Builders of component placement machines need a small AC servo motor for axes that start, index and stop all day. It turns a ball screw through a coupling on its plain shaft, runs from a separate 100 V drive, and reports its angle to that drive. Stopping, braking and overload protection are the drive's work.

We need 20,000 a year. The maker builds small electric motors on its own lines. Final assembly has hand stations and no clean room, and allows one fine setting per motor.

The motor bolts to an existing seat: 60 mm square flange, 50 h7 pilot 3 mm high, four M4 screws on a 70 mm circle, tightened from behind. The shaft is 14 h6 and ends 30 mm from the mounting face. There is no room behind the motor, so both leads leave on one side and run toward the flange. They end in a 15-pin D-sub and a four-way 2 × 2 power plug of 4.14 mm pitch. The body must keep out dust; the coupling's housing shields the shaft end.

| Need | Target or limit |
|---|---|
| Output | 400 W at 3000 rpm, 1.27 N·m; 3.8 N·m peak; 4500 rpm top |
| Rotor inertia | 0.40 × 10⁻⁴ kg·m² at most |
| Cogging | 0.03 N·m peak to peak at most |
| Feedback | 2500 pulses a turn, index, three commutation signals |
| Shaft load | 245 N radial at the middle of the shaft end; 98 N axial, reversing |
| Bearing life under it | 20,000 h at 3000 rpm |
| Length behind mounting face | 140 mm at most |
| Width | Inside the flange's square; 45 mm from the axis on the lead side |
| Mass with leads | 1.8 kg at most |
| Temperature | −20 °C in store; frame 95 °C at rated load |
| Winding test | 1500 V to earth |
| Pull on either lead | 80 N |
| Factory cost | 95 euros at most |

**Design reasoning**

**What the axis asks**

The motor spends its day accelerating, so inertia matters as much as torque. The radial load acts 15 mm in front of the mounting face. With bearing centres 7.5 and 89.5 mm behind that face, the front bearing carries 245 × 104.5 / 82 = 312 N and the rear one 67 N. The reversing 98 N must not let the shaft rattle, because the encoder reads off the same shaft.

**Torque from a light rotor**

A permanent-magnet rotor 30 mm across and 50 mm long needs a shear of 1.27 / (2π × 0.015² × 0.05) = 18 kPa at its surface for the rated torque. A 36 mm rotor could be 35 mm long for the same torque, but its inertia comes to about 0.47 × 10⁻⁴ kg·m², over the limit. At 30 mm the magnets give 0.13, the core 0.12 and the rest 0.08, so 0.33 in all.

Sixteen neodymium arcs, 2.5 mm thick, are bonded to a turned C45 core in two rows of eight. Eight poles against twelve teeth cog every 15 degrees, so the rows stand 7.5 degrees apart and their cogging largely cancels. Each magnet pulls outward with only 13 N at 4500 rpm. A 0.3 mm band of aramid and epoxy still holds any chip out of the 0.5 mm air gap.

**Twelve teeth, wound one at a time**

A one-piece stator would be wound by a needle through the openings between the tooth shoes, which narrow to 1.3 mm. A 2 mm lane for the needle would also cost about 30% of each slot. Separate teeth are wound from outside and closed into a ring by round dovetails. Each coil has 27 turns of 0.75 mm wire: 11.9 mm² of copper in about 23 mm² of slot.

Four coils in series make a phase. I estimate 0.28 N·m/A, so 4.6 A gives the rated torque. At 4500 rpm the winding gives back 0.28 / √3 × 471 = 76 V between lines, below the 100 V that rectified 100 V mains can supply. More turns would eat that margin.

The sheets are stamped from 0.5 mm electrical steel and interlocked in the die. Polyester liners and moulded PBT end caps make every surface path from wire to iron 1.5 mm or longer. A ring-shaped board joins the 24 wire ends, so nobody sorts and splices loose wires.

**A body that leaves the mounting screws free**

A square body would cover the four M4 screws. Their 9 mm washers come within 30.5 mm of the axis, so the body is a round of 29.6 mm radius. Four M3 tie screws lie in side ribs, 14 mm above and below the axis, clear of the washers.

The tie screws run from notches in the flange, through the frame, into threads in the rear bracket. Short screws into the frame would need eight tapped holes beside a wall only 1.3 mm thick.

The frame is a 6063 extrusion, because its section, screw holes and key groove are constant along its length. It is shrunk onto the stator with 0.09 mm of interference, of which 0.04 mm is left at 95 °C. The brackets are die-cast A380, turned only at faces and fits. Milling the front one would cut most of a 60 × 60 × 27.5 mm block to chips in every motor, which the cost aim rules out. An iron and steel housing would add about 0.4 kg and break the mass limit.

**Which bearing holds the shaft**

If the front bearing located the shaft, the encoder's gap would collect the length errors of shaft, frame and brackets, and about 0.07 mm of heat growth. So the rear 6001 locates it, 8.2 mm from the code disc. Its outer ring is bonded against the seat's floor, behind a circlip. The front 6202 is pressed on the shaft and slides in its bracket.

Two nested wave washers push the rotor rearward with 2 × 54 × 1.4 = 151 N. Heat leaves about 143 N of that, and the loosest build an estimated 109 N, above the 98 N that pulls forward. Washers a tenth weak would use up that margin, so their load tolerance must be fixed before play can be ruled out.

The front bearing's equivalent load is about 440 N: (7650 / 440)³ million turns is 29,000 h at 3000 rpm. The rear one averages about 314 N with the thrust reversing: (5100 / 314)³ gives 24,000 h. Above about 160 N of preload it would miss 20,000 h. The tightest build comes close to that even with nominal washers, so both their room and their load need closer limits.

**2500 pulses with one fine setting**

A magnet on the shaft's end, read by a Hall chip, must split one sine wave into 10,000 counts. A stray field of 1% then shifts it by 0.57 degrees, or 16 counts, and the motor's own magnets are close by. An optical disc avoids that.

The glass disc has 1250 lines, which a bought encoder chip doubles. The chip works at a gap of 0.3 to 0.7 mm and mine is 0.5 mm. A turned steel hub clamped on the rear bearing's inner ring sets the disc's height by its length alone. A disc 0.01 mm off centre errs by a full count, so it is centred and bonded to its hub on the bench.

The hub goes on roughly aligned, with two phases fed to hold the rotor. The die-cast encoder base then turns 5 degrees either way in its slots, which is 20 electrical degrees; this is the one fine setting. A moulded ring closes round the disc, holds the LED over the tracks and carries the main board, which drives the lines.

**Two leads on one side**

Each lead leaves under a moulded clamp on the same side. The power cores are gripped by a nitrile grommet whose 1.9 mm holes stretch over 2.2 mm cores. Ribs bite the encoder lead's jacket, and a crimped ferrule sits behind them. At the D-sub a die-cast zinc hood continues the screen, and a screwed bar clamps the braid in it.

**Building and servicing it**

1. Wind the teeth, close the ring, shrink on the frame, solder the board, varnish and test.
2. Lay the wave washers in the front bracket, slide in the rotor with its front bearing, and guide the stator over it.
3. Press on the rear bracket with its bearing, supporting the inner ring, and tighten the tie screws.
4. Fit encoder base, hub with disc, dust ring and main board; set the commutation.
5. Fit gasket and cover, then both lead clamps and the plugs.

With the encoder lead's clamp off, two screws free the cover. Notches in the main board let a driver reach the base's screws. The rear bearing is bonded, so a worn motor is exchanged whole.

**Check against the brief**

- Mounting, shaft and plugs: met, at the given sizes.
- Output: to be tested; 0.28 × 4.6 = 1.29 N·m by estimate. Peak torque needs 13.6 A, and more as the iron saturates; the drive gives 14.7 A. The torque at that current, with hot magnets, has to be calculated; if it falls short, the stack must grow.
- Inertia: met, about 0.33 × 10⁻⁴ kg·m² against 0.40.
- Cogging: to be tested; I expect about 0.01 N·m.
- Feedback: met, 2500 pulses, index and three commutation tracks.
- Shaft load and bearing life: met for fatigue at nominal preload, 24,000 h at the rear against 20,000 h; not shown for the tightest build or for stronger washers. A thrust that always pushes rearward would cut that to about 12,000 h, so the buyer must confirm an even share. Grease life at 95 °C is to be tested; no grease is specified yet, and it must be one for that heat.
- Length: met, 124 mm of 140.
- Width: met for the body; 39.8 mm of 45 to the clamps on the lead side, inside the square elsewhere. The loose leads must be bent close to it, but the encoder lead then crosses the power clamp at 39.8 + 7 = 46.8 mm: missed, until one clamp moves sideways.
- Mass: met, 1.6 kg of 1.8.
- Temperature: to be tested. At about 110 °C the winding loses 3 × 4.6² × 0.72 = 46 W, and the boards run as hot as the frame, with parts rated from 105 °C. At −20 °C the frame's interference grows to about 0.115 mm; the stress in its thinnest wall has to be worked out.
- 1500 V: to be tested.
- Lead pull: to be tested; the power cores should slip at about 100 N.
- Dust: to be tested. Cover and clamps have gaskets; at the shaft there are only the bearing's own seals.
- One fine setting: met in final assembly by the base's slots; the disc is centred on its hub beforehand.
- No clean room: to be tested. The ring shields the disc, but gaps remain at the detector board and round the hub.
- Cost: not costed; the 95 euros need quotes for 20,000 a year. Cast brackets, the extruded frame and standard bearings serve it.

The wave washers are highly stressed, at an estimated 1140 MPa in the tightest build, and need an endurance test.

design.py (build123d, millimetres) builds the pieces and their assembly, and ends with product, the parts list, where each made piece names the folder of its shop programs. Its other words: bodies: what moves as one, the first standing still; joins: how the copies of a body hold; joints: a tree, each at 0 in the pose drawn; flexible: thin and springy; cables: drawn only; order: each copy with the way it comes from, and how far; show: about six seconds of the product at work; stands: false if it is held, hung or bolted down; mounted: what a wall, door or bench holds; set: formed after fitting; part_of: the larger machine; in_place: wound, tied or threaded where it sits; carries: the load of its use; yearly: how many are made in a year; spec: the ratings, loads, sizes and flows of such a product; drives: what moves each axis; tolerances: datums, sizes and fits that matter, by piece. Part 1 of 3:

FILE: design.py
"""AC servo motor, 400 W, 100 V class, 60 mm flange, with a 2500-pulse optical encoder and two flying leads.

The motor's pieces are drawn about its axis: z runs from the mounting face to the rear, the leads leave on -x, y is up.
"""
import math
from functools import cache

from build123d import *


# ---- Mounting face: 60 mm servo flange, pilot 50 h7, four M4 clearance holes on a 70 mm circle, shaft 14 h6
FLANGE, FLANGE_T, FLANGE_R = 60, 7, 4
PILOT_D, PILOT_H = 50, 3
MOUNT_PCD, MOUNT_HOLE = 70, 4.5
SHAFT_D, SHAFT_OUT = 14, 30

# ---- Body: a round with two ribs on each side, which hold the tie screws
FRAME_Z0, FRAME_Z1, COVER_Z0, LENGTH = 22, 78, 92.5, 124
BODY_R = 29.6
TIE_X, TIE_Y, RIB_R = 26.3, 14, 3.3
FLANK = 60  # the direction in which a rib's outer flank faces
FLAT_X, FLAT_HALF, FLAT_RAMP = 28.8, 8.2, 1.4  # the shallow flat between two ribs
BLEND_R = 30  # castings and cover blend the crease that the frame shows
ROOT_BLEND, WASHER_SEAT = 1, 10  # between flange and body; it is left out where an M4 washer (ISO 7089) lies
NOTCH_W, NOTCH_DEPTH = 6.2, 4.2  # for the tie screws' heads
DRAFT, CORE_DRAFT, STOCK = 1, 2.5, 0.5
EDGE = 0.3  # lead-in chamfers
TIE_HOLE, TIE_LENGTH = 3.4, 80
SPIGOT_H, SPIGOT_ID, SPIGOT_PLAY = 2.5, 51, 0.03
STOP_BORE = 53  # the frame's front end is narrower: the stack stops on that shoulder
KEY_D, KEY_L, KEY_PLAY, KEY_TOOTH = 1.5, 10, 0.06, 9  # a pin between the back of one tooth and the frame

# ---- Stator: twelve separate teeth, 27 turns on each, four coils in series a phase, in star
TEETH, STATOR_OD, STATOR_ID, SHRINK_FIT = 12, 54, 31, 0.09
STACK_Z0, SHEET_T, LAYERS = 25, 0.5, 100
STACK = SHEET_T * LAYERS
STACK_Z1 = STACK_Z0 + STACK
PITCH = 360 / TEETH
TOOTH_W, SHOE_W, SHOE_X, YOKE_X, SLOT_R = 4.2, 6.8, 16.6, 23.6, 0.5
TONGUE_AT, TONGUE_R, TONGUE_OUT, TONGUE_PLAY = 25.7, 0.6, 0.35, 0.02  # a round dovetail, which holds the ring shut
DIMPLES_X, DIMPLE_D, DIMPLE_H = (19.7, 24.6), 1.2, 0.25  # the die stacks and interlocks the sheets by these
END_SHEETS, STUDS_X, STUD_D, STUD_H = 4, (17.4, 22), 1.4, 1.6  # the outer sheets of a stack are pierced for the end cap's studs
# Insulation: every way from wire or copper to earthed metal, or to another phase's coil, is 1.5 mm or longer
LINER_T, LINER_PROUD, FLAP_PROUD, FLAP_LAP, FLAP_PLAY, FOLD_R = 0.125, 1.6, 6, 2.2, 0.02, 0.3
CAP_H, CAP_T, CAP_W, CAP_D, SADDLE_H, SADDLE_R = 6.5, 1, 10.2, 49.9, 2.6, 1
PEG_W, PEG_H, PEG_PLAY = 2, 2.8, 0.15
COIL_GAP = 2 * LINER_T + 3 * FLAP_PLAY  # from the slot's middle
WIRE_D, TAIL_X, TAIL_Y = 0.75, 22.2, 3.2
GUIDE_OD, GUIDE_T, FUNNEL_D, FUNNEL_H, CLIPPING_H = 48.8, 1.2, 2.8, 0.9, 0.4  # the wire guide, between the end turns and the board
RING_OD, RING_ID, RING_T, TAIL_HOLE = 49.6, 35.6, 1.2, 1.1  # the connection board
COPPER_OD, COPPER_ID = 46.6, 37  # its copper keeps 1.8 from the rear bracket's wall and boss
GUIDE_Z = STACK_Z1 + CAP_H
RING_Z = GUIDE_Z + GUIDE_T
PHASE_R, PHASE_TEETH, PHASE_HOLE = 22, (5, 6, 7), 1.4  # U, W and V end over their first coils

# ---- Rotor: eight poles in two rows, banded, 0.5 mm of air
POLES, MAGNET_ROWS, MAGNET_T, MAGNET_ARC = 8, 2, 2.5, 40
SKEW = 180 / math.lcm(TEETH, POLES)  # the rows stand half a cogging period apart, which leaves 1% of the rated torque
ROTOR_D, BAND_T, GLUE = 30, 0.3, 0.03
CORE_D = ROTOR_D - 2 * (BAND_T + MAGNET_T)
CORE_BORE, CORE_FIT, COLLAR_D, COLLAR_H = 16, 0.03, 28, 2
FRONT_SHOULDER_D, REAR_SHOULDER_D, STUB_D, STUB_PLAY, STUB_Z0, SHAFT_END = 19, 14.5, 6, 0.01, 93, 104
STUB_SCREW, STUB_THREAD, STUB_DRILL, STUB_DRILLED, STUB_CENTRE = 3, 8, 2.5, 10, 3.6  # M3 for the disc hub, in a centre hole
JOURNAL_Z0, RELIEF_W, RELIEF_H, RELIEF_R = -2, 1, 0.25, 0.4
CENTRE_D = 2.5  # centre holes for grinding

# ---- Sealed bearings. The rear one, next to the code disc, locates the rotor: the hub clamps its inner ring, and its outer ring is bonded
# against the seat's floor, behind a circlip. The front one slides, so that heat and tolerances leave the optical gap alone
FRONT_BEARING, FRONT_RING_D, FRONT_BEARING_Z = (15, 35, 11), 21.4, 2  # 6202: bore, outside, width
REAR_BEARING, REAR_RING_D, REAR_BEARING_Z = (12, 28, 8), 17.1, 85.5  # 6001
CLIP_T, CLIP_LUG, CLIP_B, CLIP_HOLE, CLIP_GAP, GROOVE_D, GROOVE_W = 1.2, 4.8, 2.9, 2, 5.4, 29.4, 1.3  # DIN 472, 28 x 1.2
BEARING_FIT = 0.01  # with h5 on it, the seats are about k5
# Two nested wave washers push the rotor rearward harder than the rated thrust pulls, so that no ring lifts off its seat
WAVE_OD, WAVE_ID, WAVE_T, WAVE_FREE, WAVE_H, WAVES = 34.6, 27, 0.4, 3, 1.6, 2  # WAVE_H: the height as fitted
WAVE_IN = 0.2  # they are drawn at that height and so much into their seats
WAVE_FLOOR = FRONT_BEARING_Z - WAVE_H - (WAVES - 1) * WAVE_T
SEAT_FLOOR = REAR_BEARING_Z + REAR_BEARING[2]
SEAT_R = 0.2  # the rear seat's corner clears the 6001's edge, R0.3 at least (ISO 15)
GROOVE_Z = REAR_BEARING_Z - GROOVE_W
FRONT_HOLE, FRONT_BOSS_D, FRONT_BOSS_Z, FRONT_FLOOR = 24, 40.6, 15, 3.5
REAR_HOLE, LIP_D, LIP_RELIEF, REAR_BOSS_D, REAR_BOSS_Z, REAR_FLOOR = 18.5, 24, 0.5, 33, 82, 91
WEB_T, WEB_Z, WEB_R, CAST_R = 2, 12, 0.6, 1

# ---- Rear bracket's back: a platform for cover and encoder
PLATFORM_D, PLATFORM_Z, REGISTER_D, REGISTER_H = 50.6, 94.5, 32, 1.5
BACK_R, PAD_W, PAD_Z = 22.5, 6, 89.5  # M3 holes in pads
COVER_ANGLES, BASE_ANGLES, EARTH_ANGLE, EARTH_R = (45, 225), (135, 315), 270, 21
RIB_CORE_D, RIB_CORE_H = 4, 4.5
WINDOW_W, WINDOW_Z, WINDOW_R = 8.4, 88.8, 4  # the power cores' way out
TAG_HOLE, TAG_RING, TAG_T, TAG_L, TAG_W, TAG_EYE, TAG_TURN = 3.2, 5.5, 0.3, 10.5, 3, 1.4, -108
LOCK_WASHER = (3.6, 5.6, 1)  # DIN 7980 M3, pressed flat: bore, outside, thickness

# ---- Lead clamps, on two lugs each
LUG_X, LUG_L, LUG_Y0, LUG_Y1, CLAMP_Y = 34, 7, 6.2, 11.4, 8.6
LUG_ROOT = 26  # inside the wall
CLAMP_W, CLAMP_H, CLAMP_WALL, CLAMP_R, EAR_T = 12, 5.8, 1.4, 5.1, 1.5
CLAMP_L, POWER_Z0, SIGNAL_Z0 = 17, 73.5, 106
POWER_Z1, SIGNAL_Z1 = POWER_Z0 + CLAMP_L, SIGNAL_Z0 + CLAMP_L
POWER_LUG_Z, SIGNAL_LUG_Z = FRAME_Z1, 106.5
SADDLE_W, SADDLE_X0, SADDLE_X1 = 16, 32, 35  # the grey saddle under the encoder lead
CORE_WIRE_D, CORE_PITCH, SLEEVE_D, SIGNAL_D = 2.2, 3.1, 8, 7
CORES_X, STRAND_D = 33.5, 0.8
SQUEEZE, BUSH_D, BUSH_NECK, BUSH_FLANGE_T, BUSH_DOWN = 0.2, 9.2, 8.6, 1.2, 6  # grommets
POWER_BUSH_L, LIP_T, CORE_HOLE = 4.8, 1, 1.9  # its holes are tight on the cores
GRIP_D, GRIP_T, GRIP_Z = 6, 1.6, 109.2  # a rib in the cover and one in the clamp bite the encoder lead between the screws
FERRULE = (6.6, 8, 3)  # crimped on its jacket behind them: bore, outside, length
CORES_SQUEEZE, PACKING_T, PACKING_GAP, PACKING_TILT = 0.3, 1.5, 1.2, 0.7  # a gasket under each clamp
CLAMP_SCREW, CLAMP_HOLE, LUG_THREAD, TAPPING_HOLE, TAPPING_DEPTH = 2, 2.4, 6, 1.8, 7.2

# ---- Encoder cover
DOME_Z, END_SIDE, END_RIB, END_CROWN = 103, 15, 12, 16  # where it starts to round off; half width, rib height and crown of its flat end
CROWN = ((0.75, 0.33), (0.55, 0.66), (0.3, 0.9))  # the line from a rib to the crown, as shares of its width and its rise
COVER_WALL, CHIMNEY_WALL, GASKET_T, GASKET_GAP = 2.3, 1.6, 1, 0.8  # gaskets are 40 Shore A, grommets 70
BOSS_D, WELL_D, WELL_Z, COVER_HOLE = 6.2, 6.4, 114, 3.4  # two screws from behind
SEAL_WASHER = (3.1, 6, 0.5)  # under their heads
RIB_T, GUIDE_ANGLES, GUIDE_PLAY = 1.2, (15, 90, 165, 195, 270, 345), 0.15  # ribs that centre it on the platform

# ---- Encoder
BASE_D, BASE_T, BASE_HOLE, BASE_PLAY = 37.6, 5, 19.2, 0.03
BASE_Z1 = PLATFORM_Z + BASE_T
BASE_EAR_T, BASE_EAR_W, BASE_SLOT, BASE_SWING = 2.5, 7, 3.2, 5  # its slots set the commutation
POST_R, POST_D, POST_SCREW, POST_HOLE = 19.8, 4.8, 2, 2.2
DUST_H, DUST_WALL = 10, 1.3
MAIN_Z = BASE_Z1 + DUST_H
MAIN_D, MAIN_T, MAIN_FLAT, MAIN_NOTCH = 45, 1.6, 19, 7.6
SENSOR_X0, SENSOR_X1, SENSOR_W, SENSOR_T = 10.6, 22.5, 18, 0.8  # the detector board
SENSOR_PLAY, BOARD_R = 0.2, 1
DOWEL_X, DOWEL_Y, DOWEL_D, DOWEL_L, DOWEL_HOLE, DOWEL_SLOT = 13, 6.2, 2, 4, 2.05, 2.6  # they locate it, in a hole and a slot
DOWEL_SEAT = 1.98  # their press fit in the base, which keeps them off the disc
# Its reticle bears 0.15 off the tracks, and a gap of 0.3 to 0.7: the LED's beam, parallel within 1.5 degrees, smears a line by 37 um at most
TRACK_R, CHIP, CHIP_T, OPTICAL_GAP = 14.5, 5, 0.9, 0.5
LINES_R, LINES_W, INDEX_R, PHASE_TRACKS, TRACK_W = 15.7, 1, 14.8, (14.2, 13.6, 13), 0.5  # A and B; Z; U, V and W
INDEX_L, WINDOW_MARGIN, LINES_WINDOW, TRACK_WINDOW = 0.4, 0.15, 1.6, 0.4
CHIP_Z = BASE_Z1 + SENSOR_T
DISC_D, DISC_BORE, DISC_T, ETCH = 33, 13, 1, 0.05
DISC_Z = CHIP_Z + CHIP_T + OPTICAL_GAP
HUB_D, HUB_END, HUB_WASHER = 16.5, SHAFT_END + 0.5, (3.2, 9, 0.8)  # ISO 7093 M3
LED_D, LED_H, LED_CAN, LED_LENS, LED_FLANGE, LED_FLANGE_T, LED_PITCH, LED_HOLE = 4.7, 5.4, 4.2, 4, 5.4, 0.3, 2.54, 0.7  # TO-46
LED_Z, LED_LEAD, LED_BLOCK_Z, LED_BLOCK_W, LED_PLAY = 108.9, 0.45, 104, 7.6, 0.05
HEADER_X, HEADER_PINS, HEADER_PITCH, HEADER_PIN, HEADER_HOLE, HEADER_TAIL = 20.6, 9, 1.27, 0.4, 0.65, 0.8
STRIP_W, STRIP_H, CONTACT, CONTACT_DEPTH = 2.1, 4.3, 0.8, 3.5  # the socket under the main board
SOCKET_X, SOCKET, SOCKET_WALL, WAYS, INNER_PLUG_OUT = -14.8, (5.4, 17.1, 4), 0.5, 15, 2  # Pico-Clasp, side entry
LATCH_W, LATCH_X, LATCH_L, LATCH_H = 4, 1.2, 1.2, 0.35

# ---- Encoder plug: DA-15 (IEC 60807-3) in a die-cast hood; its own origin is the middle of the hood's mouth, facing +y
HOOD_W, HOOD_L, HOOD_H, HOOD_SHOULDER, HOOD_NECK, HOOD_R = 44, 37, 15, 17, 24, 2.5
HOOD_SCREW_X, HOOD_SCREW_Y, HOOD_SINK, HOOD_SINK_H = 8, -24, 5.4, 3
PANEL_RIM, PANEL_Y, PANEL_DEPTH = 1.8, -23.5, 0.3  # the neck is sunk within a rim, up to the screws
HOOD_WALL, HOOD_BOSS_D, HOOD_SCREW, HOOD_HOLE, HOOD_SPIGOT, HOOD_SPIGOT_H = 1.5, 7.4, 2.5, 2.9, 4.8, 1
HOOD_BUSH_FLANGE, HOOD_BUSH_BEAD, HOOD_BUSH_IN, HOOD_BUSH_OUT = 11.4, 10.4, 1.5, 1
CRADLE_X, CRADLE_Y, CRADLE_POST, CRADLE_T, CRADLE_TOP, CRADLE_GAP = 6.2, -31.3, 5, 3, 2.6, 5.8  # a screwed bar clamps jacket and braid in it
BAR_L, BAR_W, BAR_T = 18, 5.6, 1.5
DSUB_FLANGE, DSUB_T, DSUB_Y, DSUB_SCREWS, DSUB_HOLE = (39.1, 12.5), 1, -4, 33.3, 3.1
DSUB_SHELL, DSUB_SHELL_H, DSUB_PITCH, DSUB_ROWS = (26, 9.2), 6, 2.74, 2.84
DSUB_BACK, DSUB_BACK_H, DSUB_PLAY = (27.5, 10), 4.5, 0.1
LOCK_D, LOCK_L, LOCK_WAIST, LOCK_WAIST_L, LOCK_HEAD, LOCK_HEAD_H = 2.6, 16, 1.8, 5, 4.5, 2
HOOD_AT, HOOD_TURN = (-56.5, 12.3), -8

# ---- Power plug: four ways, two by two
PLUG_W, PLUG_BODY, PLUG_NOSE, PLUG_PITCH, PLUG_SILO = 10, 14, 9.7, 4.14, 3.6
PLUG_AT, PLUG_TURN, PLUG_TILT = (-80.5, -24.5), 16, 27

LOW = (Align.CENTER, Align.CENTER, Align.MIN)
TIE_POINTS = [(sx * TIE_X, sy * TIE_Y) for sx in (1, -1) for sy in (1, -1)]
LEAD_SIDE = Plane(origin=(-LUG_X, 0, 0), x_dir=(0, 0, 1), z_dir=(-1, 0, 0))  # on the lugs: x runs to the rear, z outward


def polar(radius, angle):
    return radius * math.cos(math.radians(angle)), radius * math.sin(math.radians(angle))


def slope(height, angle=DRAFT):
    return height * math.tan(math.radians(angle))


MOUNT_POINTS = [polar(MOUNT_PCD / 2, 45 + 90 * k) for k in range(4)]
BACK_POINTS = [polar(BACK_R, a) for a in COVER_ANGLES + BASE_ANGLES] + [polar(EARTH_R, EARTH_ANGLE)]
POST_POINTS = [(0, POST_R), (0, -POST_R)]
HEADER_POINTS = [(HEADER_X, (k - (HEADER_PINS - 1) / 2) * HEADER_PITCH) for k in range(HEADER_PINS)]
DOWEL_POINTS = [(DOWEL_X, side * DOWEL_Y) for side in (1, -1)]
LED_POINTS = [(TRACK_R, side * LED_PITCH / 2) for side in (1, -1)]
COVER_SHRINK = slope(COVER_Z0 - FRAME_Z1)  # how much smaller the body is where the cover starts


def section(points, rounded=(), radius=0):
    """A half section for a revolve about z, from (radius, z) points; those numbered in rounded get a fillet."""
    with BuildSketch(Plane.XZ) as sketch:
        Polygon(*points, align=None)
        if rounded:
            fillet([sketch.vertices().sort_by_distance(points[k])[0] for k in rounded], radius)
    return sketch.sketch


def body_outline(grow=0.0, blend=0.0):
    """The section of the body, larger all round by grow."""
    radius, rib, flat = BODY_R + grow, RIB_R + grow, FLAT_X + grow
    flank = TIE_X * math.cos(math.radians(FLANK)) + TIE_Y * math.sin(math.radians(FLANK)) + rib
    crease = polar(radius, FLANK - math.degrees(math.acos(flank / radius)))
    crest = Vector(TIE_X, TIE_Y) + Vector(polar(rib, FLANK))
    with BuildSketch() as outline:
        with BuildLine():
            Polyline((0, radius), (0, 0), (flat, 0), (flat, FLAT_HALF), (TIE_X + rib, FLAT_HALF + FLAT_RAMP), (TIE_X + rib, TIE_Y))
            RadiusArc((TIE_X + rib, TIE_Y), crest, -rib)
            Line(crest, crease)
            RadiusArc(crease, (0, radius), -radius)
        make_face()
        if blend:
            fillet(outline.vertices().sort_by_distance(crease)[0], blend - grow)
        mirror(about=Plane.YZ)
        mirror(about=Plane.XZ)
    return outline.sketch


def tapered(sketch, z0, z1, angle=DRAFT):
    """A prism from z0 to z1 that narrows toward z1."""
    return extrude(Plane.XY.offset(z0) * sketch, amount=z1 - z0, taper=angle, mode=Mode.PRIVATE)


def cast_boss(diameter, root, end):
    """A pilot or spigot as cast: with stock for the lathe, draft, and a radius at its root."""
    r, sunk = diameter / 2 + STOCK, root - math.copysign(STOCK, end - root)
    points = [(0, end), (r - slope(abs(end - root), 3), end), (r, root), (r + 0.7, root), (r + 0.7, sunk), (0, sunk)]
    return revolve(section(points, (2,), 0.6), mode=Mode.PRIVATE)


def lugs(z0):
    """Two lugs on the chimney's sides, from z0 rearward, narrowing toward their tops."""
    with BuildPart() as pair:
        with BuildSketch(LEAD_SIDE):
            with Locations((z0 + LUG_L / 2, 0)):
                RectangleRounded(LUG_L, 2 * LUG_Y1, 0.6)
                Rectangle(LUG_L, CLAMP_W - CHIMNEY_WALL, mode=Mode.SUBTRACT)
        extrude(amount=LUG_ROOT - 1 - LUG_X, taper=-DRAFT)
    return pair.part


def clamp_points(lug_z):
    return [(lug_z + LUG_L / 2, side * CLAMP_Y) for side in (1, -1)]


# ================================================================ Housing

@cache
def front_casting():
    """The front bracket as it leaves the die, which parts at the back of the flange."""
    tip, seat = FRAME_Z0 + SPIGOT_H, FRONT_BEARING[1] / 2 - STOCK / 2
    grow = slope(FRAME_Z0 - FLANGE_T)
    with BuildSketch() as square:
        RectangleRounded(FLANGE, FLANGE, FLANGE_R)
    with BuildSketch() as notches:
        with Locations(*[(x + math.copysign(NOTCH_W / 2, x), y) for x, y in TIE_POINTS]):
            SlotCenterToCenter(NOTCH_W, NOTCH_W + 2 * slope(NOTCH_DEPTH + STOCK, CORE_DRAFT))
    with BuildPart() as casting:
        add(tapered(body_outline(grow + ROOT_BLEND, BLEND_R), FLANGE_T, FLANGE_T + 0.9 * ROOT_BLEND, 50))
        add(tapered(square.sketch, FLANGE_T, FLANGE_T + 2 * ROOT_BLEND), mode=Mode.INTERSECT)
        with Locations(*[(x, y, FLANGE_T) for x, y in MOUNT_POINTS]):
            Cylinder(WASHER_SEAT / 2, ROOT_BLEND, align=LOW, mode=Mode.SUBTRACT)
        add(tapered(square.sketch, FLANGE_T, -STOCK))
        add(tapered(body_outline(grow, BLEND_R), FLANGE_T, FRAME_Z0 + STOCK))
        add(cast_boss(PILOT_D, -STOCK, -PILOT_H - STOCK))
        add(cast_boss(STOP_BORE, FRAME_Z0 + STOCK, tip))
        # The room for the windings and the bearing, with four webs between boss and wall
        floor = WAVE_FLOOR + STOCK
        revolve(section([(0, -PILOT_H - STOCK), (FRONT_HOLE / 2 - STOCK - 0.3, -PILOT_H - STOCK), (FRONT_HOLE / 2 - STOCK, floor),
                         (seat - slope(FRONT_BOSS_Z - floor, CORE_DRAFT), floor), (seat, FRONT_BOSS_Z), (FRONT_BOSS_D / 2, FRONT_BOSS_Z),
                         (FRONT_BOSS_D / 2 + slope(FRONT_BOSS_Z - FRONT_FLOOR, CORE_DRAFT), FRONT_FLOOR),
                         (SPIGOT_ID / 2 - slope(tip - FRONT_FLOOR, CORE_DRAFT), FRONT_FLOOR), (SPIGOT_ID / 2, tip), (0, tip)], (3, 6, 7), CAST_R), mode=Mode.SUBTRACT)
        with BuildSketch(Plane.XY.offset(WEB_Z)):
            with PolarLocations((FRONT_BOSS_D + SPIGOT_ID) / 4, 4, 45):
                Rectangle((SPIGOT_ID - FRONT_BOSS_D) / 2 + 1, WEB_T)
        extrude(amount=FRONT_FLOOR - 1 - WEB_Z, taper=-CORE_DRAFT)
        fillet(casting.edges(Select.NEW), WEB_R)
        # Tie screws: open notches for the heads, cored holes behind them
        add(tapered(notches.sketch, -STOCK, NOTCH_DEPTH, CORE_DRAFT), mode=Mode.SUBTRACT)
        with Locations(*[(x, y, NOTCH_DEPTH) for x, y in TIE_POINTS]):
            Cone(TIE_HOLE / 2, TIE_HOLE / 2 + slope(tip - NOTCH_DEPTH, 1.6), tip - NOTCH_DEPTH, align=LOW, mode=Mode.SUBTRACT)
    return casting.part


def make_front_bracket():
    pilot, spigot, seat, tip = PILOT_D / 2, (STOP_BORE - SPIGOT_PLAY) / 2, FRONT_BEARING[1] / 2, FRAME_Z0 + SPIGOT_H
    with BuildPart() as bracket:
        add(front_casting())
        # Mounting face and pilot
        revolve(section([(0, -PILOT_H), (pilot - EDGE, -PILOT_H), (pilot, EDGE - PILOT_H), (pilot, 0), (FLANGE, 0), (FLANGE, -FLANGE_T), (0, -FLANGE_T)]), mode=Mode.SUBTRACT)
        # Joint face and spigot
        revolve(section([(FLANGE, FRAME_Z0), (spigot, FRAME_Z0), (spigot, tip - EDGE), (spigot - 2 * EDGE, tip + EDGE), (FLANGE, tip + EDGE)]), mode=Mode.SUBTRACT)
        # Bearing seat, with a floor for the wave washers
        revolve(section([(0, -FLANGE_T), (FRONT_HOLE / 2, -FLANGE_T), (FRONT_HOLE / 2, WAVE_FLOOR), (seat, WAVE_FLOOR), (seat, FRONT_BOSS_Z - STOCK),
                         (seat + 2 * STOCK, FRONT_BOSS_Z + STOCK), (0, FRONT_BOSS_Z + STOCK)]), mode=Mode.SUBTRACT)
        with Locations(*MOUNT_POINTS):
            Cylinder(MOUNT_HOLE / 2, FLANGE_T + 2 * ROOT_BLEND, align=LOW, mode=Mode.SUBTRACT)
    return bracket.part


def frame_void(diameter):
    """The frame's hollow, with the groove for the stator's key."""
    with BuildSketch() as void:
        Circle(diameter / 2)
        SlotCenterPoint(polar(STATOR_OD / 2 - KEY_D, KEY_TOOTH * PITCH), polar(STATOR_OD / 2, KEY_TOOTH * PITCH), KEY_D + KEY_PLAY)
    return void.sketch


def make_stator_frame():
    bore, stop = STATOR_OD / 2, STOP_BORE / 2
    with BuildPart() as frame:
        with BuildSketch(Plane.XY.offset(FRAME_Z0)):
            add(body_outline())
            add(frame_void(STOP_BORE - 2 * STOCK), mode=Mode.SUBTRACT)
            with Locations(*TIE_POINTS):
                Circle(TIE_HOLE / 2, mode=Mode.SUBTRACT)
        extrude(amount=FRAME_Z1 - FRAME_Z0)
        revolve(section([(0, FRAME_Z0), (stop + EDGE, FRAME_Z0), (stop, FRAME_Z0 + EDGE), (stop, STACK_Z0), (bore, STACK_Z0), (bore, FRAME_Z1 - EDGE),
                         (bore + EDGE, FRAME_Z1), (0, FRAME_Z1)]), mode=Mode.SUBTRACT)
    return frame.part


def window(depth):
    """The power cores' way out: a notch in the rear bracket's wall, open toward the frame, from the room to so far from the axis."""
    tip = FRAME_Z1 - SPIGOT_H
    mouth = WINDOW_W / 2 + slope(WINDOW_Z - tip, CORE_DRAFT + 0.5)
    with BuildPart() as notch:
        with BuildSketch(LEAD_SIDE.offset(BACK_R - LUG_X)) as plan:
            Polygon((tip, -mouth), (WINDOW_Z, -WINDOW_W / 2), (WINDOW_Z, WINDOW_W / 2), (tip, mouth), align=None)
            fillet(plan.vertices().group_by(Axis.X)[-1], WINDOW_R)
        extrude(amount=depth - BACK_R)
    return notch.part


@cache
def rear_casting():
    """The rear bracket as it leaves the die, which parts at the joint face."""
    tip, face, seat = FRAME_Z1 - SPIGOT_H, FRAME_Z1 - STOCK, REAR_BEARING[1] / 2 - STOCK / 2
    top, floor = PLATFORM_Z + REGISTER_H, SEAT_FLOOR - STOCK
    with BuildSketch() as lug_plan:
        with Locations(*[(-(LUG_X + STOCK + LUG_ROOT) / 2, side * (LUG_Y0 + LUG_Y1) / 2) for side in (1, -1)]):
            Rectangle(LUG_X + STOCK - LUG_ROOT, LUG_Y1 - LUG_Y0)
    with BuildPart() as casting:
        add(tapered(body_outline(slope(STOCK), BLEND_R), face, COVER_Z0 + STOCK))
        add(tapered(lug_plan.sketch, face, POWER_LUG_Z + LUG_L, 1.5 * DRAFT))
        add(cast_boss(STATOR_OD, face, tip))
        add(cast_boss(PLATFORM_D, COVER_Z0 + STOCK, PLATFORM_Z + STOCK))
        add(cast_boss(REGISTER_D, PLATFORM_Z + STOCK, top))
        # The room for the connection board and the bearing
        revolve(section([(0, tip), (SPIGOT_ID / 2, tip), (SPIGOT_ID / 2 - slope(REAR_FLOOR - tip, CORE_DRAFT), REAR_FLOOR),
                         (REAR_BOSS_D / 2 + slope(REAR_FLOOR - REAR_BOSS_Z, CORE_DRAFT + 1), REAR_FLOOR), (REAR_BOSS_D / 2, REAR_BOSS_Z), (seat, REAR_BOSS_Z),
                         (seat - slope(floor - REAR_BOSS_Z, CORE_DRAFT + 0.5), floor), (REAR_HOLE / 2 - STOCK, floor), (REAR_HOLE / 2 - STOCK - 0.3, top), (0, top)], (2, 3, 6), CAST_R), mode=Mode.SUBTRACT)
        # Pads from boss to wall, for the screws of cover, encoder and earth
        with BuildSketch(Plane.XY.offset(PAD_Z)):
            with Locations(*[Location(polar((REAR_BOSS_D + SPIGOT_ID) / 4, a), a) for a in (*COVER_ANGLES, *BASE_ANGLES, EARTH_ANGLE)]):
                Rectangle((SPIGOT_ID - REAR_BOSS_D) / 2 + 1, PAD_W)
        extrude(amount=REAR_FLOOR + STOCK - PAD_Z, taper=-2 * CORE_DRAFT)
        fillet(casting.edges(Select.NEW), WEB_R)
        add(window(LUG_X), mode=Mode.SUBTRACT)
        # The ribs are cored from behind
        with Locations(*[(x, y, COVER_Z0 + STOCK - RIB_CORE_H) for x, y in TIE_POINTS]):
            Cone(RIB_CORE_D / 2 - slope(RIB_CORE_H, 5), RIB_CORE_D / 2, RIB_CORE_H, align=LOW, mode=Mode.SUBTRACT)
    return casting.part


def make_rear_bracket():
    spigot, seat, register = (STATOR_OD - SPIGOT_PLAY) / 2, REAR_BEARING[1] / 2, (REGISTER_D - BASE_PLAY) / 2
    tip, top = FRAME_Z1 - SPIGOT_H, PLATFORM_Z + REGISTER_H
    with BuildPart() as bracket:
        add(rear_casting())
        # Joint face and spigot
        revolve(section([(FLANGE, FRAME_Z1), (spigot, FRAME_Z1), (spigot, tip + EDGE), (spigot - 2 * EDGE, tip - EDGE), (FLANGE, tip - EDGE)]), mode=Mode.SUBTRACT)
        # Bearing seat, with the circlip's groove and a floor that touches the outer ring only
        revolve(section([(0, REAR_BOSS_Z - EDGE), (seat + 2 * EDGE, REAR_BOSS_Z - EDGE), (seat, REAR_BOSS_Z + EDGE), (seat, GROOVE_Z), (GROOVE_D / 2, GROOVE_Z),
                         (GROOVE_D / 2, REAR_BEARING_Z), (seat, REAR_BEARING_Z), (seat, SEAT_FLOOR), (LIP_D / 2, SEAT_FLOOR), (LIP_D / 2, SEAT_FLOOR + LIP_RELIEF),
                         (REAR_HOLE / 2, SEAT_FLOOR + LIP_RELIEF), (REAR_HOLE / 2, top), (0, top)], (7,), SEAT_R), mode=Mode.SUBTRACT)
        # The gasket's face, the platform, and the encoder's register
        revolve(section([(FLANGE, COVER_Z0), (PLATFORM_D / 2, COVER_Z0), (PLATFORM_D / 2, PLATFORM_Z - EDGE), (PLATFORM_D / 2 - EDGE, PLATFORM_Z), (register, PLATFORM_Z),
                         (register, top - EDGE), (register - 2 * EDGE, top + EDGE), (FLANGE, top + EDGE)]), mode=Mode.SUBTRACT)
        # M3 for the tie screws, and through the pads
        with Locations(*[(x, y, FRAME_Z1) for x, y in TIE_POINTS]):
            Cylinder(1.5, COVER_Z0 - FRAME_Z1, align=LOW, mode=Mode.SUBTRACT)
        with Locations(*[(x, y, PAD_Z) for x, y in BACK_POINTS]):
            Cylinder(1.5, PLATFORM_Z - PAD_Z, align=LOW, mode=Mode.SUBTRACT)
        # The lugs are faced, drilled and tapped M2
        with BuildSketch(LEAD_SIDE):
            Rectangle(2 * LENGTH, FLANGE)
        extrude(amount=LUG_L, mode=Mode.SUBTRACT)
        with BuildSketch(LEAD_SIDE):
            with Locations(*clamp_points(POWER_LUG_Z)):
                Circle(CLAMP_SCREW / 2)
        extrude(amount=-LUG_THREAD, mode=Mode.SUBTRACT)
        with BuildSketch(LEAD_SIDE):
            with Locations(*clamp_points(POWER_LUG_Z)):
                Circle(0.4 * CLAMP_SCREW)
        extrude(amount=-LUG_THREAD - 1.5, mode=Mode.SUBTRACT)
    return bracket.part


def cover_section(z, side, rib_y, crown, inset):
    """The cover's outline at z: side is half its width, its ribs rib_y from the middle, its crown so high; with inset, the room inside."""
    rib = max(RIB_R - COVER_SHRINK - inset, 1)
    side, crown, step = side - inset, crown - inset, BODY_R - FLAT_X
    centre = Vector(side - rib - (step if inset else 0), rib_y)
    rise = (crown - rib_y - rib) / (BODY_R - TIE_Y - RIB_R) * TIE_X / centre.X  # 1 where it is as round as the brackets
    facing = 90 - math.degrees(math.atan(rise * math.tan(math.radians(90 - FLANK))))
    crest = centre + Vector(polar(rib, facing))
    with BuildSketch(Plane.XY.offset(z)) as outline:
        with BuildLine():
            flat = [(side - step, 0)] if inset else [(side - step, 0), (side - step, FLAT_HALF * rib_y / TIE_Y), (side, (FLAT_HALF + FLAT_RAMP) * rib_y / TIE_Y)]
            Polyline((0, crown), (0, 0), *flat, centre + Vector(rib, 0))
            RadiusArc(centre + Vector(rib, 0), crest, -rib)
            Spline(crest, *[(crest.X * u, crest.Y + (crown - crest.Y) * v) for u, v in CROWN], (0, crown), tangents=[polar(1, facing + 90), (-1, 0)])
        make_face()
        mirror(about=Plane.YZ)
        mirror(about=Plane.XZ)
    return outline.sketch


@cache
def cover_body(inset=0.0):
    """The cover as one solid; with inset, the room inside it."""
    start, end = COVER_Z0 + GASKET_GAP, LENGTH - inset
    full = BODY_R - COVER_SHRINK
    waist = full - slope(DOME_Z - start)
    rows = []
    for angle in range(0, 91, 15):
        along, fall = math.sin(math.radians(angle)), 1 - math.cos(math.radians(angle))
        fall += 0.05 * (along - fall)  # keeps the draft
        rows.append((DOME_Z + (end - DOME_Z) * along, waist - (waist - END_SIDE) * fall, TIE_Y - (TIE_Y - END_RIB) * fall, waist - (waist - END_CROWN) * (fall + along ** 2) / 2))
    with BuildPart() as body:
        loft([cover_section(start, full, TIE_Y, full, inset), cover_section(*rows[0], inset)])
        loft([cover_section(*row, inset) for row in rows])
    return body.part


def chimney(inset=0.0):
    """The box on the cover's side through which the encoder lead enters; with inset, its inside."""
    depth = LUG_X - END_SIDE + 2
    root = inset + slope(depth, 0.7 * DRAFT if inset else -DRAFT)
    with BuildSketch() as plan:
        with Locations(((SIGNAL_Z0 + SIGNAL_Z1) / 2, 0)):
            Rectangle(CLAMP_L - 2 * root, CLAMP_W - 2 * root)
        fillet(plan.vertices().group_by(Axis.X)[-1], CLAMP_R + 0.4 - root)
    return LEAD_SIDE * tapered(plan.sketch, -depth, 0, -0.7 * DRAFT if inset else DRAFT)


def lead_seats():
    """Where the front wall closes round the encoder lead's grommet, and the ribs round its jacket."""
    with BuildPart() as seats:
        with Locations((-LUG_X, 0, SIGNAL_Z0)):
            Cylinder(BUSH_NECK / 2 - SQUEEZE, 3 * CHIMNEY_WALL)
        with Locations((-LUG_X, 0, GRIP_Z + GRIP_T / 2)):
            Cylinder(GRIP_D / 2, 1.5 * GRIP_T)
    return seats.part


def grip_rib(height):
    """A rib across the lead's way, from the level of the lugs outward or, if height is negative, inward."""
    with BuildSketch() as plan:
        with Locations((GRIP_Z + GRIP_T / 2, 0)):
            Rectangle(GRIP_T - 2 * slope(CLAMP_H), CLAMP_W - CLAMP_WALL)
    return LEAD_SIDE * tapered(plan.sketch, 0, height, -0.7 * DRAFT)


@cache
def cover_outside():
    """The cover before it is hollowed: chimney and lugs on the lead side, two wells for its screws."""
    with BuildPart() as cover:
        add(cover_body())
        add(chimney())
        add(lugs(SIGNAL_LUG_Z))
        add(chimney(CHIMNEY_WALL), mode=Mode.SUBTRACT)
        add(grip_rib(END_SIDE - LUG_X))
        with BuildSketch(LEAD_SIDE.offset(-PACKING_GAP)):  # the chimney's rim lies below the lugs by the gasket's room
            with Locations((SIGNAL_Z0 + CLAMP_L / 2, 0)):
                Rectangle(CLAMP_L + 2, CLAMP_W + 0.6)
        extrude(amount=PACKING_GAP, taper=-CORE_DRAFT, mode=Mode.SUBTRACT)
        add(lead_seats(), mode=Mode.SUBTRACT)
        with BuildSketch(LEAD_SIDE):
            with Locations(*clamp_points(SIGNAL_LUG_Z)):
                Circle(TAPPING_HOLE / 2)
        extrude(amount=-TAPPING_DEPTH, taper=DRAFT / 2, mode=Mode.SUBTRACT)
        with Locations(*[polar(BACK_R, a) for a in COVER_ANGLES]):
            with Locations((0, 0, WELL_Z)):
                Cone(WELL_D / 2, WELL_D / 2 + slope(LENGTH - WELL_Z), LENGTH - WELL_Z, align=LOW, mode=Mode.SUBTRACT)
            with Locations((0, 0, PLATFORM_Z)):
                Cone(COVER_HOLE / 2, COVER_HOLE / 2 + slope(WELL_Z - PLATFORM_Z, 0.6), WELL_Z - PLATFORM_Z, align=LOW, mode=Mode.SUBTRACT)
    return cover.part


@cache
def cover_room():
    """The cover's hollow, less the bosses that stand on the platform and the ribs that centre it there."""
    mouth = COVER_Z0 + GASKET_GAP
    with BuildSketch() as guides:
        with Locations(*[Location(polar(PLATFORM_D / 2 + GUIDE_PLAY + 2, a), a) for a in GUIDE_ANGLES]):
            Rectangle(4, RIB_T - 0.2)
    with BuildSketch() as posts:
        with Locations(*[Location(polar(BACK_R, a), a) for a in COVER_ANGLES]):
            Circle(BOSS_D / 2)
            Rectangle(BOSS_D, RIB_T, align=(Align.MIN, Align.CENTER))
    with BuildPart() as room:
        add(cover_body(COVER_WALL))
        add(tapered(guides.sketch, mouth - 1, LENGTH, -0.6 * DRAFT), mode=Mode.SUBTRACT)
        add(tapered(posts.sketch, PLATFORM_Z, WELL_Z - 1, -0.6 * DRAFT), mode=Mode.SUBTRACT)
        with Locations(*[(*polar(BACK_R, a), WELL_Z - 2) for a in COVER_ANGLES]):
            Cone(WELL_D / 2 + 1.4, WELL_D / 2 + 1.4 + slope(LENGTH - WELL_Z), LENGTH - WELL_Z, align=LOW, mode=Mode.SUBTRACT)
    return room.part


def make_encoder_cover():
    with BuildPart() as cover:
        add(cover_outside())
        add(cover_room(), mode=Mode.SUBTRACT)
    return cover.part


def make_cover_gasket():
    with BuildPart() as gasket:
        with BuildSketch():
            add(body_outline(-COVER_SHRINK - 0.1, BLEND_R))
            Circle(PLATFORM_D / 2 + 0.05, mode=Mode.SUBTRACT)
        extrude(amount=GASKET_T)
    return gasket.part


# ================================================================ Lead clamps

def vault(z0, z1, inset=0.0, below=0.0, round_end=True):
    """A clamp's rounded hood, from z0 to z1, inset from its full size; it starts so far below the lugs' tops."""
    flare = slope(below)
    with BuildPart() as hood:
        with BuildSketch(LEAD_SIDE.offset(-below)) as plan:
            with Locations(((z0 + z1) / 2, 0)):
                Rectangle(z1 - z0 + 2 * flare, CLAMP_W - 2 * inset + 2 * flare)
            if round_end:
                fillet(plan.vertices().group_by(Axis.X)[-1], CLAMP_R + 0.4 - inset + flare)
        extrude(amount=below + CLAMP_H - inset, taper=DRAFT if inset else CORE_DRAFT)
        rim = hood.edges().group_by(Axis.X)[0].sort_by(Axis.Z)
        fillet(rim[1:] if round_end else rim[1:-1], CLAMP_R - inset)
    return hood.part


def clamp_ears(lug_z):
    with BuildPart() as ears:
        with BuildSketch(LEAD_SIDE):
            with Locations((lug_z + LUG_L / 2, 0)):
                RectangleRounded(LUG_L, 2 * LUG_Y1, 1)
            with Locations(*clamp_points(lug_z)):
                Circle(CLAMP_HOLE / 2, mode=Mode.SUBTRACT)
        extrude(amount=EAR_T, taper=DRAFT)
    return ears.part


SKIRT = LUG_X - FLAT_X  # from the lugs' tops down to the flat
POWER_SEAT = Location(LEAD_SIDE) * Location((POWER_Z0, 0, -SKIRT), (0, PACKING_TILT, 0))  # on the flat, leaning with the rear bracket's draft
SIGNAL_SEAT = Location(LEAD_SIDE) * Pos(SIGNAL_Z0, 0, -PACKING_GAP)  # on the chimney
BUSH_Z = POWER_Z0 + LIP_T + 0.3
CORE_POINTS = [(-CORES_X + sx * CORE_PITCH / 2, sy * CORE_PITCH / 2) for sx, sy in ((1, 1), (1, -1), (-1, 1), (-1, -1))]  # W, V, U, earth


def make_power_clamp():
    with BuildPart() as clamp:
        add(vault(POWER_Z0, POWER_Z1))
        with BuildSketch(LEAD_SIDE) as plan:
            with Locations(((POWER_Z0 + POWER_Z1) / 2, 0)):
                Rectangle(POWER_Z1 - POWER_Z0, CLAMP_W)
            fillet(plan.vertices().group_by(Axis.X)[-1], CLAMP_R + 0.4)
        extrude(amount=-SKIRT, taper=DRAFT)
        split(bisect_by=Plane(POWER_SEAT).offset(PACKING_GAP))
        add(clamp_ears(POWER_LUG_Z))
        # The cores' passage, the grommet's pocket between two lips, and the room in which the cores turn inward
        add(vault(POWER_Z0 - 1, POWER_Z0 + CLAMP_L / 2, CLAMP_WALL + LIP_T, SKIRT, False), mode=Mode.SUBTRACT)
        add(vault(BUSH_Z, BUSH_Z + POWER_BUSH_L, CLAMP_WALL, SKIRT, False), mode=Mode.SUBTRACT)
        add(vault(BUSH_Z + POWER_BUSH_L + LIP_T + 0.2, POWER_Z1 - CLAMP_WALL, CLAMP_WALL, SKIRT), mode=Mode.SUBTRACT)
    return clamp.part


def make_power_grommet():
    """Drawn free: the clamp squeezes its body and its nose onto the frame and round the four cores, which slip at about 100 N."""
    shoulder = BUSH_Z + 0.1
    with BuildPart() as grommet:
        for inset, end in ((CLAMP_WALL, BUSH_Z + POWER_BUSH_L - 0.1), (CLAMP_WALL + LIP_T, POWER_Z0 + 0.1)):
            with BuildSketch(Plane.XY.offset(shoulder)) as arch:
                with Locations((-FLAT_X + CORES_SQUEEZE, 0)):
                    Rectangle(SKIRT + CLAMP_H - inset + 2 * CORES_SQUEEZE, CLAMP_W - 2 * inset + 2 * CORES_SQUEEZE, align=(Align.MAX, Align.CENTER))
                fillet(arch.vertices().group_by(Axis.X)[0], CLAMP_R - inset + CORES_SQUEEZE)
                with Locations(*CORE_POINTS):
                    Circle(CORE_HOLE / 2, mode=Mode.SUBTRACT)
            extrude(amount=end - shoulder)
    return grommet.part


def make_clamp_gasket():
    """A horseshoe of self-adhesive sheet, stuck to a clamp's rim; its two legs close on the grommet."""
    wall = CLAMP_W / 2 - BUSH_D / 2 + SQUEEZE
    with BuildPart() as gasket:
        with BuildSketch() as plan:
            for inset, mode in ((0, Mode.ADD), (wall, Mode.SUBTRACT)):
                with BuildSketch(mode=mode) as outline:
                    Rectangle(CLAMP_L - inset, CLAMP_W - 2 * inset, align=(Align.MIN, Align.CENTER))
                    fillet(outline.vertices().group_by(Axis.X)[-1], CLAMP_R + 0.4 - inset)
        extrude(amount=PACKING_T)
    return gasket.part


def make_encoder_clamp():
    with BuildPart() as clamp:
        add(vault(SIGNAL_Z0, SIGNAL_Z1))
        add(clamp_ears(SIGNAL_LUG_Z))
        add(vault(SIGNAL_Z0 + CLAMP_WALL, SIGNAL_Z1 - CLAMP_WALL, CLAMP_WALL) - grip_rib(CLAMP_H), mode=Mode.SUBTRACT)
        add(lead_seats(), mode=Mode.SUBTRACT)
    return clamp.part


def make_encoder_grommet():
    """A bush round the lead, with a saddle that lies on the cover in front, and a flange all round that lies between the front wall and the ribs."""
    front, rear, floor = COVER_Z0 + GASKET_GAP, SIGNAL_Z0 - 0.1, FLAT_X - COVER_SHRINK
    flange = SIGNAL_Z0 + CHIMNEY_WALL + 0.2
    with BuildPart() as grommet:
        with BuildSketch(Plane.XZ):
            with BuildLine():
                Polyline((-SADDLE_X0, front), (-floor, front), (-floor + slope(rear - front), rear), (-SADDLE_X1, rear))
                RadiusArc((-SADDLE_X1, rear), (-SADDLE_X0, front), 2 * (rear - front))
            make_face()
        extrude(amount=SADDLE_W / 2, both=True)
        with Locations((-LUG_X, 0, rear - 1)):
            Cylinder(BUSH_NECK / 2, flange - rear + 1, align=LOW)
        with BuildSketch(Plane.XY.offset(flange)):
            with Locations((-LUG_X - BUSH_D / 2, 0)):
                RectangleRounded(BUSH_D / 2 + BUSH_DOWN, BUSH_D, BUSH_D / 2 - 0.1, align=(Align.MIN, Align.CENTER))
        extrude(amount=BUSH_FLANGE_T)
        with Locations((-LUG_X, 0, front)):
            Cylinder(SIGNAL_D / 2, LENGTH - front, align=LOW, mode=Mode.SUBTRACT)
            Cone(SIGNAL_D / 2 + 0.6, SIGNAL_D / 2, rear - 1 - front, align=LOW, mode=Mode.SUBTRACT)
    return grommet.part


# ================================================================ Stator: each tooth's pieces are drawn for the tooth on +x

def tooth_outline():
    """Its yoke has a tongue for the next tooth and a groove for the last; the winder holds it by the groove in its back, which also takes the key."""
    half, rim = PITCH / 2, (STATOR_OD + SHRINK_FIT) / 2
    with BuildSketch() as tooth:
        Polygon((0, 0), (0, SHOE_W / 2), (SHOE_X, SHOE_W / 2), (SHOE_X, TOOTH_W / 2), (YOKE_X, TOOTH_W / 2), (YOKE_X, slope(YOKE_X, half)),
                polar(rim + 1, half), (rim + 1, 0), align=None)
        fillet(tooth.vertices().filter_by(lambda v: abs(v.Y - TOOTH_W / 2) < 0.01), SLOT_R)
        mirror(about=Plane.XZ)
        Circle(rim, mode=Mode.INTERSECT)
        Circle(STATOR_ID / 2, mode=Mode.SUBTRACT)
        with Locations(Rot(0, 0, half) * Pos(TONGUE_AT, TONGUE_OUT)):
            Circle(TONGUE_R)
        with Locations(Rot(0, 0, -half) * Pos(TONGUE_AT, TONGUE_OUT)):
            Circle(TONGUE_R + TONGUE_PLAY, mode=Mode.SUBTRACT)
        with Locations((STATOR_OD / 2, 0)):
            Circle((KEY_D + KEY_PLAY) / 2, mode=Mode.SUBTRACT)
    return tooth.sketch


def make_stator_lamination():
    """One sheet of one tooth, with two half-sheared dimples."""
    with BuildPart() as lamination:
        extrude(tooth_outline(), amount=SHEET_T, dir=(0, 0, 1))
        with Locations(*[(x, 0, 0) for x in DIMPLES_X]):
            Cylinder(DIMPLE_D / 2, SHEET_T + DIMPLE_H, align=LOW)
            Cylinder(DIMPLE_D / 2, DIMPLE_H, align=LOW, mode=Mode.SUBTRACT)
    return lamination.part


def make_end_lamination():
    with BuildPart() as lamination:
        add(make_stator_lamination())
        with Locations(*[(x, 0, 0) for x in STUDS_X]):
            Cylinder(STUD_D / 2, SHEET_T, align=LOW, mode=Mode.SUBTRACT)
    return lamination.part


def make_parting_lamination():
    """A pack's rear sheet. Its holes take the dimples of the sheet before, and it has none of its own, so that the packs part as they leave the die."""
    with BuildPart() as lamination:
        extrude(tooth_outline(), amount=SHEET_T, dir=(0, 0, 1))
        for places, d in ((DIMPLES_X, DIMPLE_D), (STUDS_X, STUD_D)):
            with Locations(*[(x, 0, 0) for x in places]):
                Cylinder(d / 2, SHEET_T, align=LOW, mode=Mode.SUBTRACT)
    return lamination.part


def slot_side(x, inset):
    """The point at x of a line that runs beside the slot's middle, inset from it."""
    return x, slope(x, PITCH / 2) - inset / math.cos(math.radians(PITCH / 2))


SHORT_FLAP, LONG_FLAP = 2 * FLAP_PLAY + LINER_T, FLAP_PLAY  # how far their outer faces lie from the slot's middle


def film(outside, inside, radii):
    """The section of a strip of film, from the corners of its two faces; radii: those of its folds, outside."""
    with BuildSketch() as strip:
        Polygon(*outside, *reversed(inside), align=None)
        for outer, inner, radius in zip(outside[1:], inside[1:], radii):
            fillet(strip.vertices().sort_by_distance(outer)[0], radius)
            fillet(strip.vertices().sort_by_distance(inner)[0], radius - LINER_T)
    return strip.sketch


def make_slot_liner():
    """Film with an adhesive back, along one side of a tooth, about the middle of the stack. After winding, its two flaps are folded over the coil,
    the long one over the short: they close it off from the iron and from the next phase, and the long one runs on beside the end turns."""
    x0, x1, flank, fold = SHOE_X + LINER_T, YOKE_X - LINER_T, TOOTH_W / 2, TOOTH_W / 2 + 2 * SLOT_R
    channel = film([slot_side(SHOE_X + FLAP_LAP, SHORT_FLAP), slot_side(SHOE_X, SHORT_FLAP), (SHOE_X, flank), (YOKE_X, flank), (YOKE_X, fold)],
                   [slot_side(SHOE_X + FLAP_LAP, SHORT_FLAP + LINER_T), slot_side(x0, SHORT_FLAP + LINER_T), (x0, flank + LINER_T), (x1, flank + LINER_T), (x1, fold)],
                   (FOLD_R, SLOT_R, SLOT_R))
    flap = film([(YOKE_X, fold), slot_side(YOKE_X, LONG_FLAP), slot_side(SHOE_X, LONG_FLAP)],
                [(x1, fold), slot_side(x1, LONG_FLAP + LINER_T), slot_side(SHOE_X, LONG_FLAP + LINER_T)], (FOLD_R,))
    with BuildPart() as liner:
        extrude(channel, amount=STACK / 2 + LINER_PROUD, both=True)
        extrude(flap, amount=STACK / 2 + FLAP_PROUD, both=True)
    return liner.part


def make_tooth_end_cap():
    """Pushed into the end of a tooth by two studs, between its liners: a saddle for the wire, two flanges, and a peg for the wire guide and the connection board."""
    with BuildSketch() as flanges:
        with Locations((YOKE_X, 0)):
            Rectangle(2 * CAP_T, CAP_W, align=(Align.MIN, Align.CENTER))
        Circle(CAP_D / 2, mode=Mode.INTERSECT)
        with Locations((SHOE_X, 0)):
            Rectangle(CAP_T, SHOE_W, align=(Align.MAX, Align.CENTER))
    with BuildPart() as cap:
        with BuildSketch(Plane.YZ.offset(SHOE_X - CAP_T / 2)) as saddle:
            Trapezoid(TOOTH_W, SADDLE_H, 90 - DRAFT, align=(Align.CENTER, Align.MIN))
            fillet(saddle.vertices().group_by(Axis.Y)[-1], SADDLE_R)
        extrude(amount=YOKE_X - SHOE_X + CAP_T)
        add(tapered(flanges.sketch, 0, CAP_H, 0.6 * DRAFT))
        with BuildSketch(Plane.XY.offset(CAP_H)):
            with Locations((YOKE_X + 0.15, 0)):
                Rectangle(CAP_T, PEG_W, align=(Align.MIN, Align.CENTER))
        extrude(amount=PEG_H, taper=DRAFT)
        with Locations(*[(x, 0, -STUD_H) for x in STUDS_X]):
            Cone(STUD_D / 2 - slope(STUD_H, 3 * DRAFT), STUD_D / 2, STUD_H, align=LOW)
    return cap.part


def make_coil():
    """The room that 27 turns take, in layers of 8, 7, 7, 4 and 1, about the middle of the stack, and the wire's two ends."""
    x0, x1, window = SHOE_X + LINER_T, YOKE_X - LINER_T, TOOTH_W + 2 * LINER_T
    with BuildPart() as coil:
        for x in (x0, x1):
            build = slot_side(x, COIL_GAP)[1] - window / 2
            with BuildSketch(Plane.YZ.offset(x)):
                RectangleRounded(window + 2 * build, STACK + 2 * (SADDLE_H + build), SADDLE_R + build)
        loft()
        with BuildSketch(Plane.YZ.offset(x0)):
            RectangleRounded(window, STACK + 2 * SADDLE_H, SADDLE_R)
        extrude(amount=x1 - x0, mode=Mode.SUBTRACT)
        chamfer([e for f in coil.faces().filter_by(Plane.YZ) for e in f.inner_wires()[0].edges()], SLOT_R - LINER_T)
        with Locations(*[(TAIL_X, side * TAIL_Y, STACK / 2) for side in (1, -1)]):
            Cylinder(WIRE_D / 2, CAP_H + GUIDE_T + RING_T + 0.5, align=LOW)
    return coil.part


TAIL_POINTS = [[tuple(Vector(TAIL_X, side * TAIL_Y).rotate(Axis.Z, k * PITCH))[:2] for side in (-1, 1)] for k in range(TEETH)]
PHASE_POINTS = [polar(PHASE_R, tooth * PITCH) for tooth in PHASE_TEETH]

def connection_outline(outside=RING_OD):
    with BuildSketch() as outline:
        Circle(outside / 2)
        Circle(RING_ID / 2, mode=Mode.SUBTRACT)
        with PolarLocations(YOKE_X + 0.15 - PEG_PLAY + 1.5, TEETH):
            RectangleRounded(3, PEG_W + 2 * PEG_PLAY + 0.6, 0.5, mode=Mode.SUBTRACT)
    return outline.sketch


def make_wire_guide():
    """Lies on the end caps and parts the end turns from the board. Its funnels gather the 24 wire ends, and stand them in line with the board's holes."""
    with BuildPart() as guide:
        extrude(connection_outline(GUIDE_OD), amount=GUIDE_T)
        with Locations(*[p for pair in TAIL_POINTS for p in pair]):
            Cylinder(TAIL_HOLE / 2, GUIDE_T, align=LOW, mode=Mode.SUBTRACT)
            Cone(FUNNEL_D / 2, TAIL_HOLE / 2, FUNNEL_H, align=LOW, mode=Mode.SUBTRACT)
        with Locations((0, 0, GUIDE_T - CLIPPING_H)):  # room for the phase cores' clipped ends, whichever way round it lies
            with PolarLocations(PHASE_R - 0.2, TEETH):
                Cylinder(PHASE_HOLE - 0.3, CLIPPING_H, align=LOW, mode=Mode.SUBTRACT)
    return guide.part


def make_connection_board():
    with BuildPart() as board:
        with BuildSketch():
            add(connection_outline())
            with Locations(*[p for pair in TAIL_POINTS for p in pair]):
                Circle(TAIL_HOLE / 2, mode=Mode.SUBTRACT)
            with Locations(*PHASE_POINTS):
                Circle(PHASE_HOLE / 2, mode=Mode.SUBTRACT)
        extrude(amount=RING_T)
    return board.part


# ================================================================ Rotor

COLLAR_Z = STACK_Z0 - COLLAR_H
# From the tip to the rear: each step's diameter, and where it ends
SHAFT_STEPS = [(SHAFT_D, JOURNAL_Z0), (FRONT_BEARING[0] + BEARING_FIT, FRONT_BEARING_Z + FRONT_BEARING[2]), (FRONT_SHOULDER_D, COLLAR_Z), (CORE_BORE + CORE_FIT, STACK_Z1),
               (REAR_SHOULDER_D, REAR_BEARING_Z), (REAR_BEARING[0] + BEARING_FIT, STUB_Z0), (STUB_D - STUB_PLAY, SHAFT_END)]


SHAFT_SINK = CENTRE_D / 2 / math.tan(math.radians(30))


def shaft_profile(stock=0.0):
    """The shaft's outline as (radius, z), with stock on its ground steps. Each has a chamfer at its free end and a relief for the wheel at its shoulder."""
    points, start, crest = [], -SHAFT_OUT, max(SHAFT_STEPS)[1]
    ramp = RELIEF_W + 3 * (RELIEF_H + stock)
    for d, end in SHAFT_STEPS:
        r, root = d / 2 + stock, d / 2 - RELIEF_H
        if d in (FRONT_SHOULDER_D, REAR_SHOULDER_D):
            points += [(d / 2, start), (d / 2, end)]
        elif end < crest:
            points += [(d / 2 - EDGE, start), (r, start + EDGE + stock), (r, end - ramp), (root, end - RELIEF_W), (root, end)]
        else:
            points += [(root, start), (root, start + RELIEF_W), (r, start + ramp), (r, end - EDGE - stock), (d / 2 - EDGE, end)]
        start = end
    return points


def make_shaft():
    profile = shaft_profile()
    roots = [k + 2 for k, (r, z) in enumerate(profile) if any(level == z and other > r for other, level in profile)]  # the inside corners
    thread, drill = STUB_SCREW / 2, STUB_DRILL / 2
    points = [(0, SHAFT_SINK - SHAFT_OUT), (CENTRE_D / 2, -SHAFT_OUT), *profile, (STUB_CENTRE / 2, SHAFT_END), (thread, SHAFT_END - slope(STUB_CENTRE / 2 - thread, 60)),
              (thread, SHAFT_END - STUB_THREAD), (drill, SHAFT_END - STUB_THREAD), (drill, SHAFT_END - STUB_DRILLED), (0, SHAFT_END - STUB_DRILLED - slope(drill, 20))]
    with BuildPart() as shaft:
        revolve(section(points, roots, RELIEF_R))
    return shaft.part


def make_rotor_core():
    """The magnets' return path; its collar stops them, and gives metal to drill for balance."""
    bore, seat = CORE_BORE / 2, CORE_D / 2 - GLUE
    with BuildPart() as core:
        revolve(section([(bore + STOCK, COLLAR_Z), (COLLAR_D / 2, COLLAR_Z), (COLLAR_D / 2, STACK_Z0), (seat, STACK_Z0), (seat, STACK_Z1 - EDGE), (seat - EDGE, STACK_Z1),
                         (bore + STOCK, STACK_Z1), (bore, STACK_Z1 - STOCK), (bore, COLLAR_Z + STOCK)]))
    return core.part


def make_magnet():
    with BuildPart() as magnet:
        revolve(section([(CORE_D / 2, 0), (CORE_D / 2 + MAGNET_T, 0), (CORE_D / 2 + MAGNET_T, STACK / MAGNET_ROWS), (CORE_D / 2, STACK / MAGNET_ROWS)]), revolution_arc=MAGNET_ARC)
    return magnet.part


def make_magnet_band():
    with BuildPart() as band:
        with BuildSketch():
            Circle(ROTOR_D / 2)
            Circle(ROTOR_D / 2 - BAND_T, mode=Mode.SUBTRACT)
        extrude(amount=STACK)
    return band.part


# ================================================================ Encoder

DUST_ID = BASE_D - 2 * DUST_WALL


def sensor_pocket():
    with BuildSketch() as pocket:
        with Locations((SENSOR_X0 - SENSOR_PLAY, 0)):
            RectangleRounded(SENSOR_X1, SENSOR_W + 2 * SENSOR_PLAY, BOARD_R, align=(Align.MIN, Align.CENTER))
    return pocket.sketch


@cache
def base_casting():
    """The encoder base as it leaves the die, which parts at its underside."""
    under = PLATFORM_Z - STOCK
    with BuildSketch() as plate:
        Circle(BASE_D / 2)
        with Locations(*POST_POINTS):
            Circle(POST_D / 2 + 0.2)
    with BuildSketch() as ears:
        with PolarLocations(BASE_D / 2, 2, BASE_ANGLES[0]):
            RectangleRounded(2 * (BACK_R - BASE_D / 2) + BASE_EAR_W, BASE_EAR_W + 2 * slope(BACK_R, BASE_SWING), BASE_EAR_W / 2)
    with BuildSketch() as slots:
        for angle in BASE_ANGLES:
            SlotArc(CenterArc((0, 0), BACK_R, angle - BASE_SWING, 2 * BASE_SWING, mode=Mode.PRIVATE), BASE_SLOT)
    with BuildPart() as casting:
        add(tapered(plate.sketch, under, BASE_Z1, 2 * DRAFT))
        add(tapered(ears.sketch, under, PLATFORM_Z + BASE_EAR_T, CORE_DRAFT))
        add(tapered(slots.sketch, PLATFORM_Z + BASE_EAR_T, under, -2 * CORE_DRAFT), mode=Mode.SUBTRACT)
        with Locations((0, 0, BASE_Z1)):  # a land that centres the dust ring, with a pocket for the detector board
            Cone(DUST_ID / 2 - 0.1, DUST_ID / 2 - 0.2, SENSOR_T, align=LOW)
        add(tapered(sensor_pocket(), BASE_Z1, CHIP_Z, -2 * CORE_DRAFT), mode=Mode.SUBTRACT)
        recess = PLATFORM_Z + REGISTER_H + STOCK
        revolve(section([(0, under), (REGISTER_D / 2 - STOCK + 0.1, under), (REGISTER_D / 2 - STOCK - 0.1, recess), (BASE_HOLE / 2, recess),
                         (BASE_HOLE / 2 - slope(CHIP_Z - recess, 5), CHIP_Z), (0, CHIP_Z)]), mode=Mode.SUBTRACT)
    return casting.part
